We supply restaurants, caterers and wine merchants, who hand out or resell pocket bottle openers. We want our own waiter's corkscrew: a folding tool with a handle, a screw, a lever that stands on the bottle, and a foil knife.

1. Volume is 200,000 a year. Unit cost, finished and packed, should be no more than EUR 1.50.
2. Folded, it must fit an apron pocket: at most 135 mm long, 35 mm wide and 13 mm thick, and no more than 85 g.
3. It must suit wine bottles with an 18 mm bore and a rim of 27 to 30 mm outside diameter, and corks 38 to 49 mm long.
4. A tight cork resists with 400 N. The hand should need no more than 140 N to draw it. A single pull of 600 N must leave no lasting bend.
5. One stroke of the handle must lift the cork at least 35 mm. The rest may be pulled out straight.
6. The screw must stand by itself within 5 degrees of square to the handle while it is started. A sideways push of 35 N at its point must not bend it.
7. It must open standard 26 mm crown caps, which measure 32 mm over the skirt.
8. The knife must open with a thumbnail, at 2 to 10 N. Open, it must stay in line with the handle within 2 degrees, also while cutting.
9. Folded, the knife's edge and both points must be covered. A hand squeezing the closed knife with 80 N must not press its edge onto metal.
10. It lives in wet pockets and sinks, meets wine daily and is washed often. It must not rust, and nothing may flake off it.

**Design reasoning**

## What the cork asks of the tool

The handle works as a one-armed lever: the pivot of the standing lever at the head, the screw (worm) a little way down, the hand near the tail. Three load cases follow.

- **Draw:** 400 N at the worm, 600 N once.
- **Strut:** with the handle tilted 45°, the hand gives 400 × 28 × cos 45° / 95 = 83 N, of which 59 N points up. The strut carries the other 341 N. I design for 345 N.
- **Side push and palm:** 35 N sideways at the worm's point, and 80 N on the closed blade.

## Effort against stroke

The distance between lever and worm pivots settles both. At 28 mm, with the hand 95 mm from the lever pivot, a tight cork takes 400 × 28 / 95 = 118 N. Swinging from 45° below level to 45° above lifts it 2 × 28 × sin 45° = 40 mm.

The strut's length centres that swing. The worm reaches 70 mm from its pivot. With 40 mm buried, the pivot starts 30 mm above the rim and ends at 70 mm, so the lever pivot belongs near 50 mm. The flat that stands on the glass lies 50.6 mm from it.

| Choice | Taken | Weighed against | Why the other loses |
|---|---|---|---|
| Pivot spacing | 28 mm | 22 mm | Lifts only 31 mm |
| | | 35 mm | Takes 147 N in this handle, over the 140 N allowed; a longer handle would cope, but adds weight for lift that isn't asked |
| Lever | Straddles the handle | Between its walls | Its foot is only 4 mm wide; a wider gap needs thicker tangs and more weight |
| Handle | One folded sheet | Two plates, spacers and grip scales | More pieces and rivets, against the EUR 1.50 |
| Sheet | 1.2 mm | 1.5 mm | Handle and lever weigh about 51 g; a quarter more takes 75 g to 88 g |
| Snap action | One spring for worm and knife | Two springs | Another piece to form, harden and fit |

## Folding three tools into 119 mm

Lever and worm fold against the front edge, the knife into the back. The handle is a U, closed along the back of the head and open where the blade lies. The walls stand 4.05 mm apart and measure 6.45 mm over all. The worm's point ends about 1 mm inside the handle, behind a finger spur.

The lever's hooks must swing over the worm's rivet heads, which stand 0.6 mm proud. Pressed seats hold the cheeks 1.2 mm off the handle, which also leaves 8.85 mm between them for the folded worm's 8.6 mm coil. The seats also sink the lever rivet's heads 0.3 mm below the cheeks, so the tool is 11.25 mm thick. Flat cheeks, held off by loose washers, would carry the heads outside and make it 13.05 mm, over the limit.

## A worm that survives a tight cork

Four and a half turns at 8.9 mm pitch give the 40 mm of bite. The coil is 8.6 mm across, with an open core.

The shank stands 4.0 mm off the coil's axis, so the pull bends it. At 600 N, 2.8 mm wire sees 32 × 600 × 4.0 / (π × 2.8³), plus 97 MPa of tension: about 1,210 MPa. Wire of 2.5 mm would see about 1,700 MPa. Stainless 420 at 52 HRC yields near 1,400 MPa, so I take 2.8 mm.

The worm rivet is in double shear: 400 / (2 × 4.9 mm²) = 41 MPa.

## One spring, two snaps

A flat spring, 2.5 by 3.8 mm, runs the length of the handle. It bears on the knife's tang, a tab folded from the handle's wall, the worm's tang and a spacer on the lever rivet. I estimate 60 N on each tang at rest and 160 N at the top of the knife's cam, to be tested. That peak, on the 18 mm leg, gives 160 × 18.3 / 3.2 mm³ = about 915 MPa, against a yield near 1,250 MPa.

The worm's tang has a square end. Its side flat holds the worm folded, and its end flat holds it at about 87° to the handle. The knife's tang has two opposite flats, for shut and open.

Open, the blade's spine also rests on a rivet through both walls, on a 5 mm arm from its pivot. There, 0.1 mm of play turns the blade by 1.1°. Stopped by the spring's end, it would give way to about 184° when the cut takes up the pins' play, so that end stays 0.4 mm clear of the blade's shoulder. This costs one more rivet.

A squeezed blade lands its kick on the spring where the tab backs it. The edge stays 2 mm clear of the spring.

## Rim and crown cap

The lever's flat is 4 mm long, so it stays on a rim wall of 4.5 to 6 mm. A flat of 7 mm would overhang the bore by up to 2.5 mm on the thinnest and catch the rising cork; the short one presses harder on the glass. A toe reaches almost 10 mm down outside the glass, so the leaning strut can't slip inward. Each cheek has a hook with a throat 6.9 mm deep for the cap's skirt.

At the throat, 345 N on a 10.1 mm arm gives about 165 MPa, and about 250 MPa in the 600 N case. Soft 304 yields near 210 MPa, so the lever is hardened 420.

## Pieces and how they are made

Everything is bare stainless, so nothing can flake. Hardened 420 goes where there is an edge, a spring or high stress; 304 does for the rest. At 200,000 a year, progressive dies and wire formers pay.

| Piece | Count | Material | Process and what it asks |
|---|---|---|---|
| Handle | 1 | 304 sheet, 1.2 mm | Progressive die, brushed; one thickness, relief slots beside the tab |
| Lever | 1 | 420 sheet, 1.2 mm | Progressive die, hardened, brushed; 45° seat walls, rounded corners |
| Worm | 1 | 420 wire and flat bar | Headed, coiled, butt-welded, hardened, ground, polished; a 3.8 mm collar strengthens the weld |
| Knife | 1 | 420 strip, 1.6 mm | Blanked, nick milled, hardened, ground; round cam corners |
| Spring | 1 | 420 flat wire | Bent soft, then hardened; eye radius 1.5 thicknesses |
| Lever rivet | 1 | 304 | Cold-headed, set at assembly |
| Pivot rivet | 3 | 304 | Cold-headed, spun into countersinks; the third is the open knife's stop |
| Knife washer | 2 | 304, 1.2 mm | Blanked from the handle's sheet |
| Spacer | 1 | 304 | Upset from wire and pierced |

420 hardens in air, so the worm's weld is annealed straight after welding. Every 420 piece is passivated as its last step before assembly. No parts are bought in.

## Putting it together against the spring

1. Put the spacer in the spring's eye and slide both in from the head. The spring stays slack.
2. Insert the worm from the front and set its rivet.
3. Spring the lever over the head and set its rivet. The cheeks' own pinch gives light friction.
4. Lay the handle on a nest with a pilot pin under the knife's hole. Push in the first washer, which drives the spring's leg home.
5. Press in the knife, then the second washer. The knife's rivet pushes the pilot pin out.
6. With the knife shut, set the rivet that stops it when open. A 4 mm fork, slid in from the tail around its shank, keeps the walls from pinching the spring and is then drawn out.

## Check against the brief

| Need | Verdict |
|---|---|
| 1. EUR 1.50 | Not costed; one folded handle, one spring and shared sheet serve it, but pieces, assembly and packing must be priced before release |
| 2. Size, mass | Met: 119 × 29.5 × 11.3 mm, 75 g, within 135 × 35 × 13 mm and 85 g |
| 3. Bottles, corks | Met on the rim: the foot's 4 mm flat stays within walls of 4.5 to 6 mm; 40 mm of bite suits a 49 mm cork, but just pierces one of 38 mm, which should get only four turns, about 36 mm |
| 4. Effort | Met: 118 N against 140 N, with the hand 95 mm from the lever pivot; at 80 mm it reaches the limit |
| 4. 600 N once | To be tested; the inside of the first turn is estimated to be just at yield, without margin; if it stays bent, the wire must be thicker |
| 5. Lift 35 mm | 40 mm worked out; to be tested, as the spring must let the worm turn 45° past square |
| 6. Worm square | 87° worked out; to be tested |
| 6. 35 N sideways | To be tested; yield is estimated near 40 N, at the collar |
| 7. Crown caps | To be tested |
| 8. Knife opening | About 5 N estimated; to be tested |
| 8. Knife in line | 180° at rest and about 181° while cutting worked out; to be tested, as each further 0.1 mm of error at the stop adds 1.1° |
| 9. Edge and points covered | Met: the worm's point, the nearest to the outside, lies about 1 mm within the walls |
| 9. 80 N squeeze | To be tested; the kick passes about 195 N to the tab |
| 10. Rust | To be tested; 304 is safe, hardened 420 can spot if left wet, so its pieces are passivated; if they still spot, the steel must change |
| 10. Flaking | Met: no piece is coated |

Four more weak spots remain:

- The short strut suits a fully sunk worm. With only three turns in the cork, the stroke falls to about 27 mm, short of the 35 mm asked. Four turns give about 36 mm, so the directions for use must ask for at least four.
- Both tools are held by detents, not locks.
- An all-steel tool of 75 g is heavy for a pocket.
- With tolerances at their worst, the spring is estimated to reach 1,070 MPa.

The costing and all the tests still open in the table hold up the release; the wet one may still change the steel, and the 600 N one the worm's wire.

design.py (build123d, millimetres) builds the pieces and their assembly, and ends with product, the parts list, where each made piece names the folder of its shop programs.

FILE: design.py
"""Waiter's corkscrew. Flat pieces are drawn from the side: X toward the back, Y toward the head, Z through the thickness."""
from math import asin, atan2, degrees, hypot, radians, sqrt, tan

from build123d import *


LENGTH = 119
LEVER_PIVOT, WORM_PIVOT, KNIFE_PIVOT = Vector(-1.7, 111.3), Vector(-4.7, 83.4), Vector(6.9, 8.9)
SHEET = 1.2  # of handle and lever

# Rivets: shank, head diameter, height of the dome, depth of the 90 degree countersink under it
PIVOT_RIVET = (2.5, 3.4, 0.6, 0.45)  # raised countersunk heads
LEVER_RIVET = (2.5, 4, 0.9, 0)
PLAY, RUNNING = 0.1, 0.2  # in a pivot's hole, and where the lever's rivet turns in the handle
PIVOT_HOLE, SEAT_HOLE, LEVER_HOLE = PIVOT_RIVET[0] + PLAY, LEVER_RIVET[0] + PLAY, LEVER_RIVET[0] + RUNNING

# Between the walls
TANG_T, BLADE_T, SIDE_PLAY = 4, 1.6, 0.05  # the rivets draw the walls snug on the worm's tang and the knife's washers
KNIFE_WASHER = (PIVOT_HOLE, 6, (TANG_T - BLADE_T) / 2)  # bore, diameter, thickness; they centre the blade
SPACER = (LEVER_HOLE, 7.5, TANG_T)  # on the lever's rivet: it carries the spring's eye and keeps the walls apart

# Handle, from its tail
GAP = TANG_T + SIDE_PLAY
HANDLE_WIDTH, HANDLE_BEND = GAP + 2 * SHEET, SHEET
BACK = Pos(11.1, 72.2) * Rot(Z=1.8)  # the folded back, where its web ends and the knife's slot begins
HEAD_BELLY, GRIP_BELLY, GRIP_BACK = -8.7, -0.9, 10.7
CROWN = [(9.7, 116.4), (0.6, LENGTH), (-8.2, 117.2)]
CHIN = (HEAD_BELLY, 112)
NECK = [(HEAD_BELLY, 81), (-5, 72.5), (GRIP_BELLY, 63)]
SPUR = [(GRIP_BELLY, 17.5), (-2.7, 12.3), (-6.9, 8.2)]
TAIL = [(-3.7, 3.9), (0.7, 0.7), (4.6, 0), (8.1, 0.8), (GRIP_BACK, 2.9)]
LIP_DROP, LIP_END = 0.3, 66  # the slot's lips start this far under the back, and run level from here
HANDLE_CORNER = 1.5
TAB_Y, TAB_W = 27, 12  # the far wall's belly is folded across the gap: the spring's fulcrum, and the stop of kick and coil
TAB_RELIEF, TAB_RELIEF_DEPTH = 1.5, 3.2  # a slot on each side of the tab

# Lever, from its pivot
SEAT_D, SEAT_DEPTH = 5, 1.2  # pressed seats lift the cheeks clear of the worm and its rivet
CHEEK_PRELOAD = 1  # free, each cheek is folded so many degrees further, so that the seats pinch the handle for friction
LEVER_WIDTH, LEVER_BEND = HANDLE_WIDTH + 2 * (SEAT_DEPTH + SHEET), 2 * SHEET
LEVER_WEB = Pos(-11.8, -4.3) * Rot(Z=-1.2)
EAR_AND_HOOK = [(-6.6, -4.4), (-5.8, -1.2), (-3.3, 3.6), (0, 4.6), (3.4, 3.8), (6, -0.8), (5.1, -4.6), (3.5, -10.2),
                (5.6, -15.9), (7.1, -21.5), (5.3, -26.4), (1.5, -28.1)]
THROAT = [(1.5, -25.4), (0.4, -22.9), (-1.8, -22), (-4.2, -22.8), (-5.4, -25.4), (-4.9, -28.8), (-2.3, -37.9),
          (-0.6, -44.6), (1, -50.6)]  # takes the skirt of a 26 mm crown cap; from its end a flat stands on the bottle's rim, within a 4.5 mm wall
RIM_NOTCH = [(-3, -50.7), (-5.4, -52.4), (-7.6, -54.3), (-8.8, -57), (-10.2, -59.2), (-13, -60.4)]  # the toe, outside the bottle's rim
LEVER_CORNER = 0.6

# Worm, from its pivot, with Z toward its point
WIRE, COIL_R, PITCH, TURNS = 2.8, 2.9, 8.9, 4.5
COIL_OFFSET, WORM_LEAN = 2.6, 2
SHANK, SHANK_BEND = 21.9, WIRE
SHANK_X, COIL_START = hypot(COIL_R, SHANK_BEND) - COIL_OFFSET, degrees(atan2(SHANK_BEND, COIL_R))
COIL = Pos(-COIL_OFFSET, 0, SHANK + SHANK_BEND) * Rot(Z=COIL_START)
TANG_W, TANG_R, TANG_LEAN = 6, 1.3, 2  # its square end is the cam
TANG_L, TAPER_L = 12, 5  # from the pivot to the weld; the last of it tapers to a square
COLLAR_D, COLLAR_H = 3.8, 1.5  # upset on the wire, so that the weld is stronger than the wire
COLLAR_R = (COLLAR_D - WIRE) / 2  # a full radius blends the collar into the wire
# The last half turn leaves the coil in a quarter bend, forward and inward, and ends in a needle, ground straight
POINT_DIVE, POINT_L, POINT_TIP = 45, 5, 0.2  # its slope to the turns, the needle's length, its diameter at the tip
POINT_BEND = COIL * Rot(Z=360 * TURNS) * Pos(COIL_R, 0, PITCH * TURNS) * Rot(Y=POINT_DIVE)
POINT = Plane(POINT_BEND * Pos(-SHANK_BEND, SHANK_BEND) * Rot(Y=-90))

# Knife, from its pivot
CAM, HEEL, HEEL_R = 3.2, 4.1, 0.8  # the tang's flats, its round end, its corners
KICK = 16  # shut, it rests on the spring where the handle's tab backs it
SHOULDER, SHOULDER_TOP = 3.8, 5  # clears the spring's end when open
STOP_ARM = 5  # open, the spine rests on a rivet so far beyond the pivot
RELIEF_R = 0.5  # in the shoulder's corner, for the spring's square end
SPINE = [(6.6, 19.8), (7.9, 39), (7.4, 48), (6.4, 55.5), (4.4, 60.8), (1.2, 62.7)]  # its tip lies deep in the handle
EDGE = [(-2, 17.5), (-2, 40)]  # its straight part
GRINDS = [(0.15, 4), (0, 18)]  # flat grind and honed edge: half thickness at the edge, slope
NICK_AT = Vector(6.8, 41.5, 0.1)  # the nail nick's deepest point
NICK_R, NICK_W, NICK_SLOPE = 40, 3, 14

# Spring: round-edged flat wire, sprung over four points: the knife's tang, the handle's tab, the worm's tang and the spacer
SPRING_T, SPRING_W, SPRING_EDGE = 2.5, 3.8, 1
LEG_END = 3.4  # its leg ends so far beyond the knife's pivot, short of the open knife's shoulder
SPRING_BEND, BOW_R, BOW_LEAN = 20, 480, 5.2  # knee and hip; the bow from tab to worm, and its slant at the worm
HIP = 4  # it lies this far above the tang's corner
EYE_R, EYE_WRAP = (SPACER[1] + RUNNING + SPRING_T) / 2, 300  # rolled at an inside radius of 1.5 thicknesses
# Free, knee, bow and hip are bent so many degrees further than they sit
PRELOAD = (0.7, -5.5, -2.2)  # with the play of its pins taken up, about 60 N on each tang, and up to 160 N on top of a cam

# Travel
LEVER_SHUT, LEVER_OPEN, WORM_OPEN, KNIFE_OPEN = -2.8, 169.4, 160.4, 180


def on(frame, x, y):
    """A point given in a frame."""
    return (frame * Pos(x, y)).position


def along(start, centre, radius):
    """A frame at centre, turned so that a line from start runs along its Y at X = -radius."""
    reach = centre - start
    return Pos(centre) * Rot(Z=degrees(atan2(-reach.X, reach.Y) + asin(radius / reach.length)))


KNEE = Vector(GRIP_BELLY + SHEET + SPRING_T / 2, TAB_Y)
ON_KNIFE = along(KNEE, KNIFE_PIVOT, -CAM - SPRING_T / 2) * Rot(Z=180)
CAM_FRAME = Pos(-KNIFE_PIVOT) * ON_KNIFE  # the knife's flats lie along the spring's leg
KNIFE_STOP = on(ON_KNIFE, -SHOULDER_TOP - PIVOT_RIVET[0] / 2, -STOP_ARM)  # a rivet through both walls, under the spring's end
WORM_CORNER = on(Pos(WORM_PIVOT) * Rot(Z=WORM_LEAN + TANG_LEAN), TANG_W / 2 - TANG_R, TANG_W / 2 - TANG_R)
ON_WORM = Pos(WORM_CORNER) * Rot(Z=BOW_LEAN) * Pos(X=TANG_R + SPRING_T / 2)


def channel(outline, web, width, bend):
    """Sheet folded to a U that opens along +X of the frame web, and trimmed to the outline."""
    with BuildPart() as block:
        with BuildSketch(web * Plane.XZ.location):
            RectangleRounded(LENGTH, width, bend + SHEET, align=(Align.MIN, Align.CENTER))
        skin = extrude(amount=LENGTH, both=True).shell()
        extrude(outline, amount=width, both=True, mode=Mode.INTERSECT)
    with BuildPart() as sheet:
        thicken((skin & block.part).faces(), -SHEET)
    return sheet.part


def bevel(foot, height, slope, reach):
    """What a wheel grinds off: the face rises to the left of the line foot, from that height."""
    rise = tan(radians(slope))
    with BuildPart() as wedge:
        with BuildSketch(Plane(foot @ 0 + (0, 0, height), x_dir=Vector(0, 0, 1).cross(foot % 0), z_dir=foot % 0)):
            Polygon((-0.2, -0.2 * rise), (reach, reach * rise), (reach, reach * rise + 5), (-0.2, reach * rise + 5), align=None)
        sweep(path=foot)
    return wedge.part


def handle_outline():
    with BuildSketch() as side:
        with BuildLine():
            ThreePointArc(*CROWN)
            TangentArc(CHIN, CROWN[-1], tangent=(0, 1))
            Line(CHIN, NECK[0])
            Spline(*NECK, tangents=[(0, -1), (0, -1)])
            Line(NECK[-1], SPUR[0])
            Spline(*SPUR)
            Spline(SPUR[-1], *TAIL)
            Polyline(TAIL[-1], (GRIP_BACK, LIP_END), on(BACK, -LIP_DROP, 0), on(BACK, 1, 0), Vector(CROWN[0]) + (1, 0), CROWN[0])
        make_face()
        fillet([side.vertices().sort_by_distance(p)[0] for p in (CROWN[-1], SPUR[-1], TAIL[-1])], HANDLE_CORNER)
    return side.sketch


def tab_reliefs():
    with BuildSketch() as slots:
        with Locations((GRIP_BELLY, TAB_Y)), GridLocations(0, TAB_W + TAB_RELIEF, 1, 2):
            SlotOverall(2 * TAB_RELIEF_DEPTH, TAB_RELIEF)
    return slots.sketch


def make_handle():
    far, fold = -HANDLE_WIDTH / 2, HANDLE_BEND + SHEET
    with BuildPart() as handle:
        add(channel(handle_outline(), BACK * Rot(Z=180), HANDLE_WIDTH, HANDLE_BEND))
        extrude(tab_reliefs(), far, mode=Mode.SUBTRACT)
        with Locations((GRIP_BELLY, TAB_Y, far)):
            Box(2 * fold, TAB_W, 2 * fold, mode=Mode.SUBTRACT)
        with BuildSketch(Plane.XZ.offset(-TAB_Y)):
            with BuildLine():
                x, z = GRIP_BELLY + SHEET / 2, far + SHEET / 2
                FilletPolyline((x + 2 * fold, z), (x, z), (x, GAP / 2 - PLAY), radius=HANDLE_BEND + SHEET / 2)
            trace(line_width=SHEET)
        extrude(amount=TAB_W / 2, both=True)
        with Locations(LEVER_PIVOT):
            Hole(LEVER_HOLE / 2)
        for wall in (Rot(X=0), Rot(X=180)):
            with Locations(*[Pos(pivot) * wall * Pos(Z=far) * Rot(X=180) for pivot in (WORM_PIVOT, KNIFE_PIVOT, KNIFE_STOP)]):
                CounterSinkHole(PIVOT_HOLE / 2, PIVOT_RIVET[1] / 2, SHEET, 90)
    return handle.part


def lever_outline():
    with BuildSketch() as side:
        with BuildLine():
            Spline(*EAR_AND_HOOK)
            Spline(EAR_AND_HOOK[-1], *THROAT)
            Line(THROAT[-1], RIM_NOTCH[0])
            toe = Spline(*RIM_NOTCH) @ 1
            Polyline(toe, toe - (1, 0), on(LEVER_WEB, -1, 0), EAR_AND_HOOK[0])
        make_face()
        fillet([side.vertices().sort_by_distance(p)[0] for p in (EAR_AND_HOOK[0], EAR_AND_HOOK[-1], THROAT[-1])], LEVER_CORNER)
    return side.sketch


def make_lever():
    with BuildPart() as lever:
        add(channel(lever_outline(), LEVER_WEB, LEVER_WIDTH, LEVER_BEND))
        for cheek in (Plane.XY, -Plane.XY):
            for height, mode in ((0, Mode.ADD), (SHEET, Mode.SUBTRACT)):
                with Locations(cheek.offset((HANDLE_WIDTH + SEAT_DEPTH) / 2 + height)):
                    Cone(SEAT_D / 2, SEAT_D / 2 + SEAT_DEPTH, SEAT_DEPTH, mode=mode)
        Hole(SEAT_HOLE / 2)
    return lever.part


def make_worm():
    half, weld = TANG_W / 2, Vector(SHANK_X, 0, TANG_L)
    coil = COIL * Helix(PITCH, PITCH * TURNS, COIL_R).edge().trim(0.015, 0.985)
    shank = Line(weld, (SHANK_X, 0, SHANK))
    lead = Spline(shank @ 1, coil @ 0, tangents=[shank % 1, coil % 0], tangent_scalars=[1.3, 1])
    dive = Spline(coil @ 1, POINT.origin, tangents=[coil % 1, POINT.z_dir], tangent_scalars=[1, 1.3])
    with BuildPart() as worm:
        with BuildSketch(Rot(Y=TANG_LEAN) * Plane.XZ.location) as tang:
            Polygon((-half, -half), (half, -half), (half, TANG_L), (half - TANG_T, TANG_L), (-half, TANG_L - TAPER_L), align=None)
            fillet(tang.vertices().sort_by(Axis.Y)[:2], TANG_R)
            Circle(PIVOT_HOLE / 2, mode=Mode.SUBTRACT)
        extrude(amount=TANG_T / 2, both=True)
        with Locations(weld):
            Cylinder(COLLAR_D / 2, 2 * (COLLAR_H + COLLAR_R))
            with Locations((0, 0, COLLAR_H + COLLAR_R)):
                Torus(COLLAR_D / 2, COLLAR_R, mode=Mode.SUBTRACT)
        for path in (shank, lead, coil, dive):
            with BuildSketch(Plane(path @ 0, z_dir=path % 0)):
                Circle(WIRE / 2)
            sweep(path=path, is_frenet=path is coil)
        with Locations(POINT):
            Cone(WIRE / 2, POINT_TIP / 2, POINT_L, align=(Align.CENTER, Align.CENTER, Align.MIN))
    return worm.part


def cutting_edge(run_out=0):
    """From the tip, or so far beyond it, to the heel."""
    belly = Edge.make_tangent_arc(EDGE[1], (0, 1), SPINE[-1])
    return Wire([Edge.make_three_point_arc(belly @ (1 + run_out / belly.length), belly @ 0.5, belly @ 0), Edge.make_line(EDGE[1], EDGE[0])])


def knife_outline():
    flat = sqrt(HEEL**2 - CAM**2)
    kick, front, heel, back, *shoulder = (on(CAM_FRAME, *p) for p in (
        (-CAM, KICK), (-CAM, -flat), (0, -HEEL), (CAM, -flat), (CAM, SHOULDER), (SHOULDER_TOP, SHOULDER), (SHOULDER_TOP, STOP_ARM + 2)))
    with BuildSketch() as side:
        with BuildLine():
            Polyline(EDGE[0], kick, front)
            ThreePointArc(front, heel, back)
            Polyline(back, *shoulder)
            Spline(shoulder[-1], *SPINE)
            add(cutting_edge())
        make_face()
        fillet([side.vertices().sort_by_distance(p)[0] for p in (kick, front, back)], HEEL_R)
        with Locations(on(CAM_FRAME, CAM + RELIEF_R / 2, SHOULDER - RELIEF_R / 2)):
            Circle(RELIEF_R, mode=Mode.SUBTRACT)
    return side.sketch


def make_knife():
    with BuildPart() as knife:
        extrude(knife_outline(), BLADE_T / 2, both=True)
        Hole(PIVOT_HOLE / 2)
        for height, slope in GRINDS:
            ground = bevel(cutting_edge(1), height, slope, BLADE_T / 2 / tan(radians(slope)))
            add([ground, ground.mirror(Plane.XY)], mode=Mode.SUBTRACT)
        with BuildSketch(Pos(NICK_AT) * Rot(Y=NICK_SLOPE) * Plane.YZ.location):
            Circle(NICK_R, align=(Align.CENTER, Align.MIN))
        extrude(amount=-NICK_W, mode=Mode.SUBTRACT)
    return knife.part


def spring_path():
    """From the end of the leg, over knee, bow and hip, to the end of the eye."""
    end, bow, hip = on(ON_KNIFE, -CAM - SPRING_T / 2, -LEG_END), on(ON_WORM, 0, (TAB_Y - WORM_CORNER.Y) / 2), on(ON_WORM, 0, HIP)
    with BuildLine() as path:
        eye = CenterArc(LEVER_PIVOT, EYE_R, along(hip, LEVER_PIVOT, EYE_R).orientation.Z + 180, -EYE_WRAP)
        FilletPolyline(end, KNEE, bow, hip, eye @ 0, radius=[SPRING_BEND, BOW_R, SPRING_BEND])
    return path.wire()


def make_spring():
    path = spring_path()
    with BuildPart() as spring:
        with BuildSketch(Plane(path @ 0, x_dir=(0, 0, 1), z_dir=path % 0)):
            RectangleRounded(SPRING_W, SPRING_T, SPRING_EDGE)
        sweep(path=path)
    return spring.part


def make_rivet(size, grip):
    """As set, with a head at each end."""
    shank, head, height, sunk = size
    with BuildPart() as rivet:
        with BuildSketch(Plane.XZ):
            with BuildLine():
                Polyline((0, grip / 2 + height), (0, 0), (shank / 2, 0), (shank / 2, grip / 2 - sunk), (head / 2, grip / 2))
                TangentArc((0, grip / 2 + height), (head / 2, grip / 2), tangent=(1, 0))
            make_face()
        revolve()
        mirror(about=Plane.XY)
    return rivet.part


def make_washer(size):
    bore, outside, thickness = size
    with BuildPart() as washer:
        Cylinder(outside / 2, thickness, align=(Align.CENTER, Align.CENTER, Align.MIN))
        Hole(bore / 2)
    return washer.part


if __name__ == "__main__":
    upright, sides = Rot(X=90), (Rot(X=0), Rot(X=180))
    at_lever, at_worm, at_knife, at_stop = (upright * Pos(p) for p in (LEVER_PIVOT, WORM_PIVOT, KNIFE_PIVOT, KNIFE_STOP))
    assembly = Compound(children=[
        upright * make_handle(),  # Handle-1
        upright * make_spring(),  # Spring-1
        at_lever * make_lever(),  # Lever-1
        at_worm * Rot(Z=WORM_LEAN) * Rot(X=90) * make_worm(),  # Worm-1
        at_knife * make_knife(),  # Knife-1
        at_lever * make_rivet(LEVER_RIVET, HANDLE_WIDTH + 2 * SHEET),  # Lever rivet-1
        *[at * make_rivet(PIVOT_RIVET, HANDLE_WIDTH) for at in (at_worm, at_knife, at_stop)],  # Pivot rivet
        *[at_knife * side * Pos(Z=BLADE_T / 2) * make_washer(KNIFE_WASHER) for side in sides],  # Knife washer
        at_lever * Pos(Z=-SPACER[2] / 2) * make_washer(SPACER),  # Spacer-1
    ])

    product = {
        "name": "Waiter's corkscrew",
        "yearly": 200000,
        "pieces": {
            "Handle": {"folder": "handle", "material": "stainless steel 304", "finish": "brushed stainless steel"},
            "Lever": {"folder": "lever", "material": "stainless steel 420", "finish": "brushed stainless steel"},
            "Worm": {"folder": "worm", "material": "stainless steel 420", "finish": "polished stainless steel"},
            "Knife": {"folder": "knife", "material": "stainless steel 420", "finish": "brushed stainless steel"},
            "Spring": {"folder": "spring", "material": "stainless steel 420", "finish": "stainless steel"},
            "Lever rivet": {"folder": "lever_rivet", "material": "stainless steel 304", "finish": "polished stainless steel", "set": True},
            "Pivot rivet": {"folder": "pivot_rivet", "material": "stainless steel 304", "finish": "polished stainless steel", "set": True},
            "Knife washer": {"folder": "knife_washer", "material": "stainless steel 304", "finish": "stainless steel"},
            "Spacer": {"folder": "spacer", "material": "stainless steel 304", "finish": "stainless steel"},
        },
        "bodies": {"handle": ["Handle-1"], "lever": ["Lever-1", "Lever rivet-1"], "worm": ["Worm-1"], "knife": ["Knife-1"],
                   "spring": ["Spring-1"]},
        "joins": [["Pivot rivet-1", "Handle-1", "stake"], ["Pivot rivet-2", "Handle-1", "stake"], ["Pivot rivet-3", "Handle-1", "stake"], ["Lever rivet-1", "Lever-1", "stake"]],
        "joints": [
            {"name": "lever", "type": "hinge", "on": "handle", "moves": "lever", "at": at_lever.position, "axis": [0, 1, 0],
             "range": [LEVER_SHUT, LEVER_OPEN], "holds_by": ["Lever rivet-1", "Handle-1"]},
            {"name": "worm", "type": "hinge", "on": "handle", "moves": "worm", "at": at_worm.position, "axis": [0, 1, 0],
             "range": [0, WORM_OPEN], "after": {"lever": LEVER_OPEN}, "holds_by": ["bow", "Worm-1"]},
            {"name": "knife", "type": "hinge", "on": "handle", "moves": "knife", "at": at_knife.position, "axis": [0, 1, 0],
             "range": [0, KNIFE_OPEN], "holds_by": ["Spring-1", "Knife-1"]},
            {"name": "leg", "type": "hinge", "on": "handle", "moves": "spring", "at": [KNEE.X + SPRING_T / 2, 0, TAB_Y], "axis": [0, 1, 0],
             "range": [0, 3.2], "flexes": "Spring-1"},
        ],
        "limbs": [{"name": "bow", "of": "Spring-1", "box": [[HEAD_BELLY, TAB_Y + 1, -GAP], [GRIP_BACK, LENGTH, GAP]],
                   "at": [KNEE.X, 0, TAB_Y + 1], "axis": [0, 1, 0], "range": [-3.2, 0.8]}],
        "followers": [{"joint": "leg", "between": ["Spring-1", "Knife-1"], "toward": -1},
                      {"joint": "bow", "between": ["bow", "Worm-1"], "toward": -1}],
        "stops": [
            {"joint": "lever", "at": LEVER_SHUT, "between": ["Lever-1", "Worm-1"]},
            {"joint": "lever", "at": LEVER_OPEN, "between": ["Lever-1", "Handle-1"]},
            {"joint": "worm", "at": 0, "between": ["Worm-1", "Handle-1"]},
            {"joint": "worm", "at": WORM_OPEN, "between": ["Worm-1", "Handle-1"]},
            {"joint": "knife", "at": 0, "between": ["Knife-1", "Spring-1"]},
            {"joint": "knife", "at": KNIFE_OPEN, "between": ["Knife-1", "Pivot rivet-3"]},
        ],
        "order": [
            {"put": ["Handle-1"]},
            {"group": "spring", "steps": [{"put": ["Spring-1"]}, {"put": ["Spacer-1"], "from": [0, -1, 0], "travel": 10}]},
            {"put": ["@spring"], "from": [0, 0, 1], "travel": LENGTH},  # it stays slack until the knife's first washer goes in
            {"put": ["Worm-1"], "from": [-1, 0, 0], "travel": 20},
            {"put": ["Pivot rivet-1"], "from": [0, -1, 0], "travel": 15},
            {"put": ["Lever-1"], "from": [-1, 0, 0], "travel": 25},  # the seats' cones spread the cheeks
            {"put": ["Lever rivet-1"], "from": [0, -1, 0], "travel": 15},
            # the handle lies on its far wall; a pilot pin rises from the nest through the knife's hole and takes each piece in turn
            {"put": ["Knife washer-2"], "from": [1, 0, 0], "travel": 10},  # a pusher drives it, and the spring's leg, home
            {"put": ["Knife-1"], "from": [1, 0, 0], "travel": 20},  # pressed in against the spring, which it takes off the washer
            {"put": ["Knife washer-1"], "from": [1, 0, 0], "travel": 10},
            {"put": ["Pivot rivet-2"], "from": [0, -1, 0], "travel": 15},  # it pushes the pilot pin out
            {"put": ["Pivot rivet-3"], "from": [0, -1, 0], "travel": 15},  # the open knife's stop
        ],

        "show": [
            {"move": {"knife": KNIFE_OPEN}, "seconds": 1},  # cut the foil
            {"move": {"knife": 0}, "seconds": 0.8},
            {"move": {"lever": 140}, "seconds": 0.8},
            {"move": {"worm": 90}, "seconds": 0.8},  # screw in
            {"move": {"worm": 47, "lever": 43}, "seconds": 1},  # the lever's foot goes on the rim
            {"move": {"worm": 139, "lever": 131}, "seconds": 1.6},  # draw the cork, 40 mm
        ],
        "stands": False,
        "spec": {"size": [29.5, 11.3, LENGTH], "grams": 75,
                 # a tight cork's pull on the worm and the rim's push on the lever, laid along them as they lie folded
                 "loads": [{"on": "Worm-1", "newtons": 400, "way": [0, 0, -1], "at": [-6, 0, 38]},
                           {"on": "Worm-1", "newtons": 35, "way": [0, 1, 0], "at": [-6, 0, 38]},  # rocking the cork
                           {"on": "Knife-1", "newtons": 80, "way": [-1, 0, 0], "at": (at_knife * Pos(SPINE[1])).position},  # the palm
                           {"on": "Lever-1", "newtons": 345, "way": [0, 0, 1], "at": [LEVER_PIVOT.X, 0, LEVER_PIVOT.Y + THROAT[-1][1]]}]},
    }
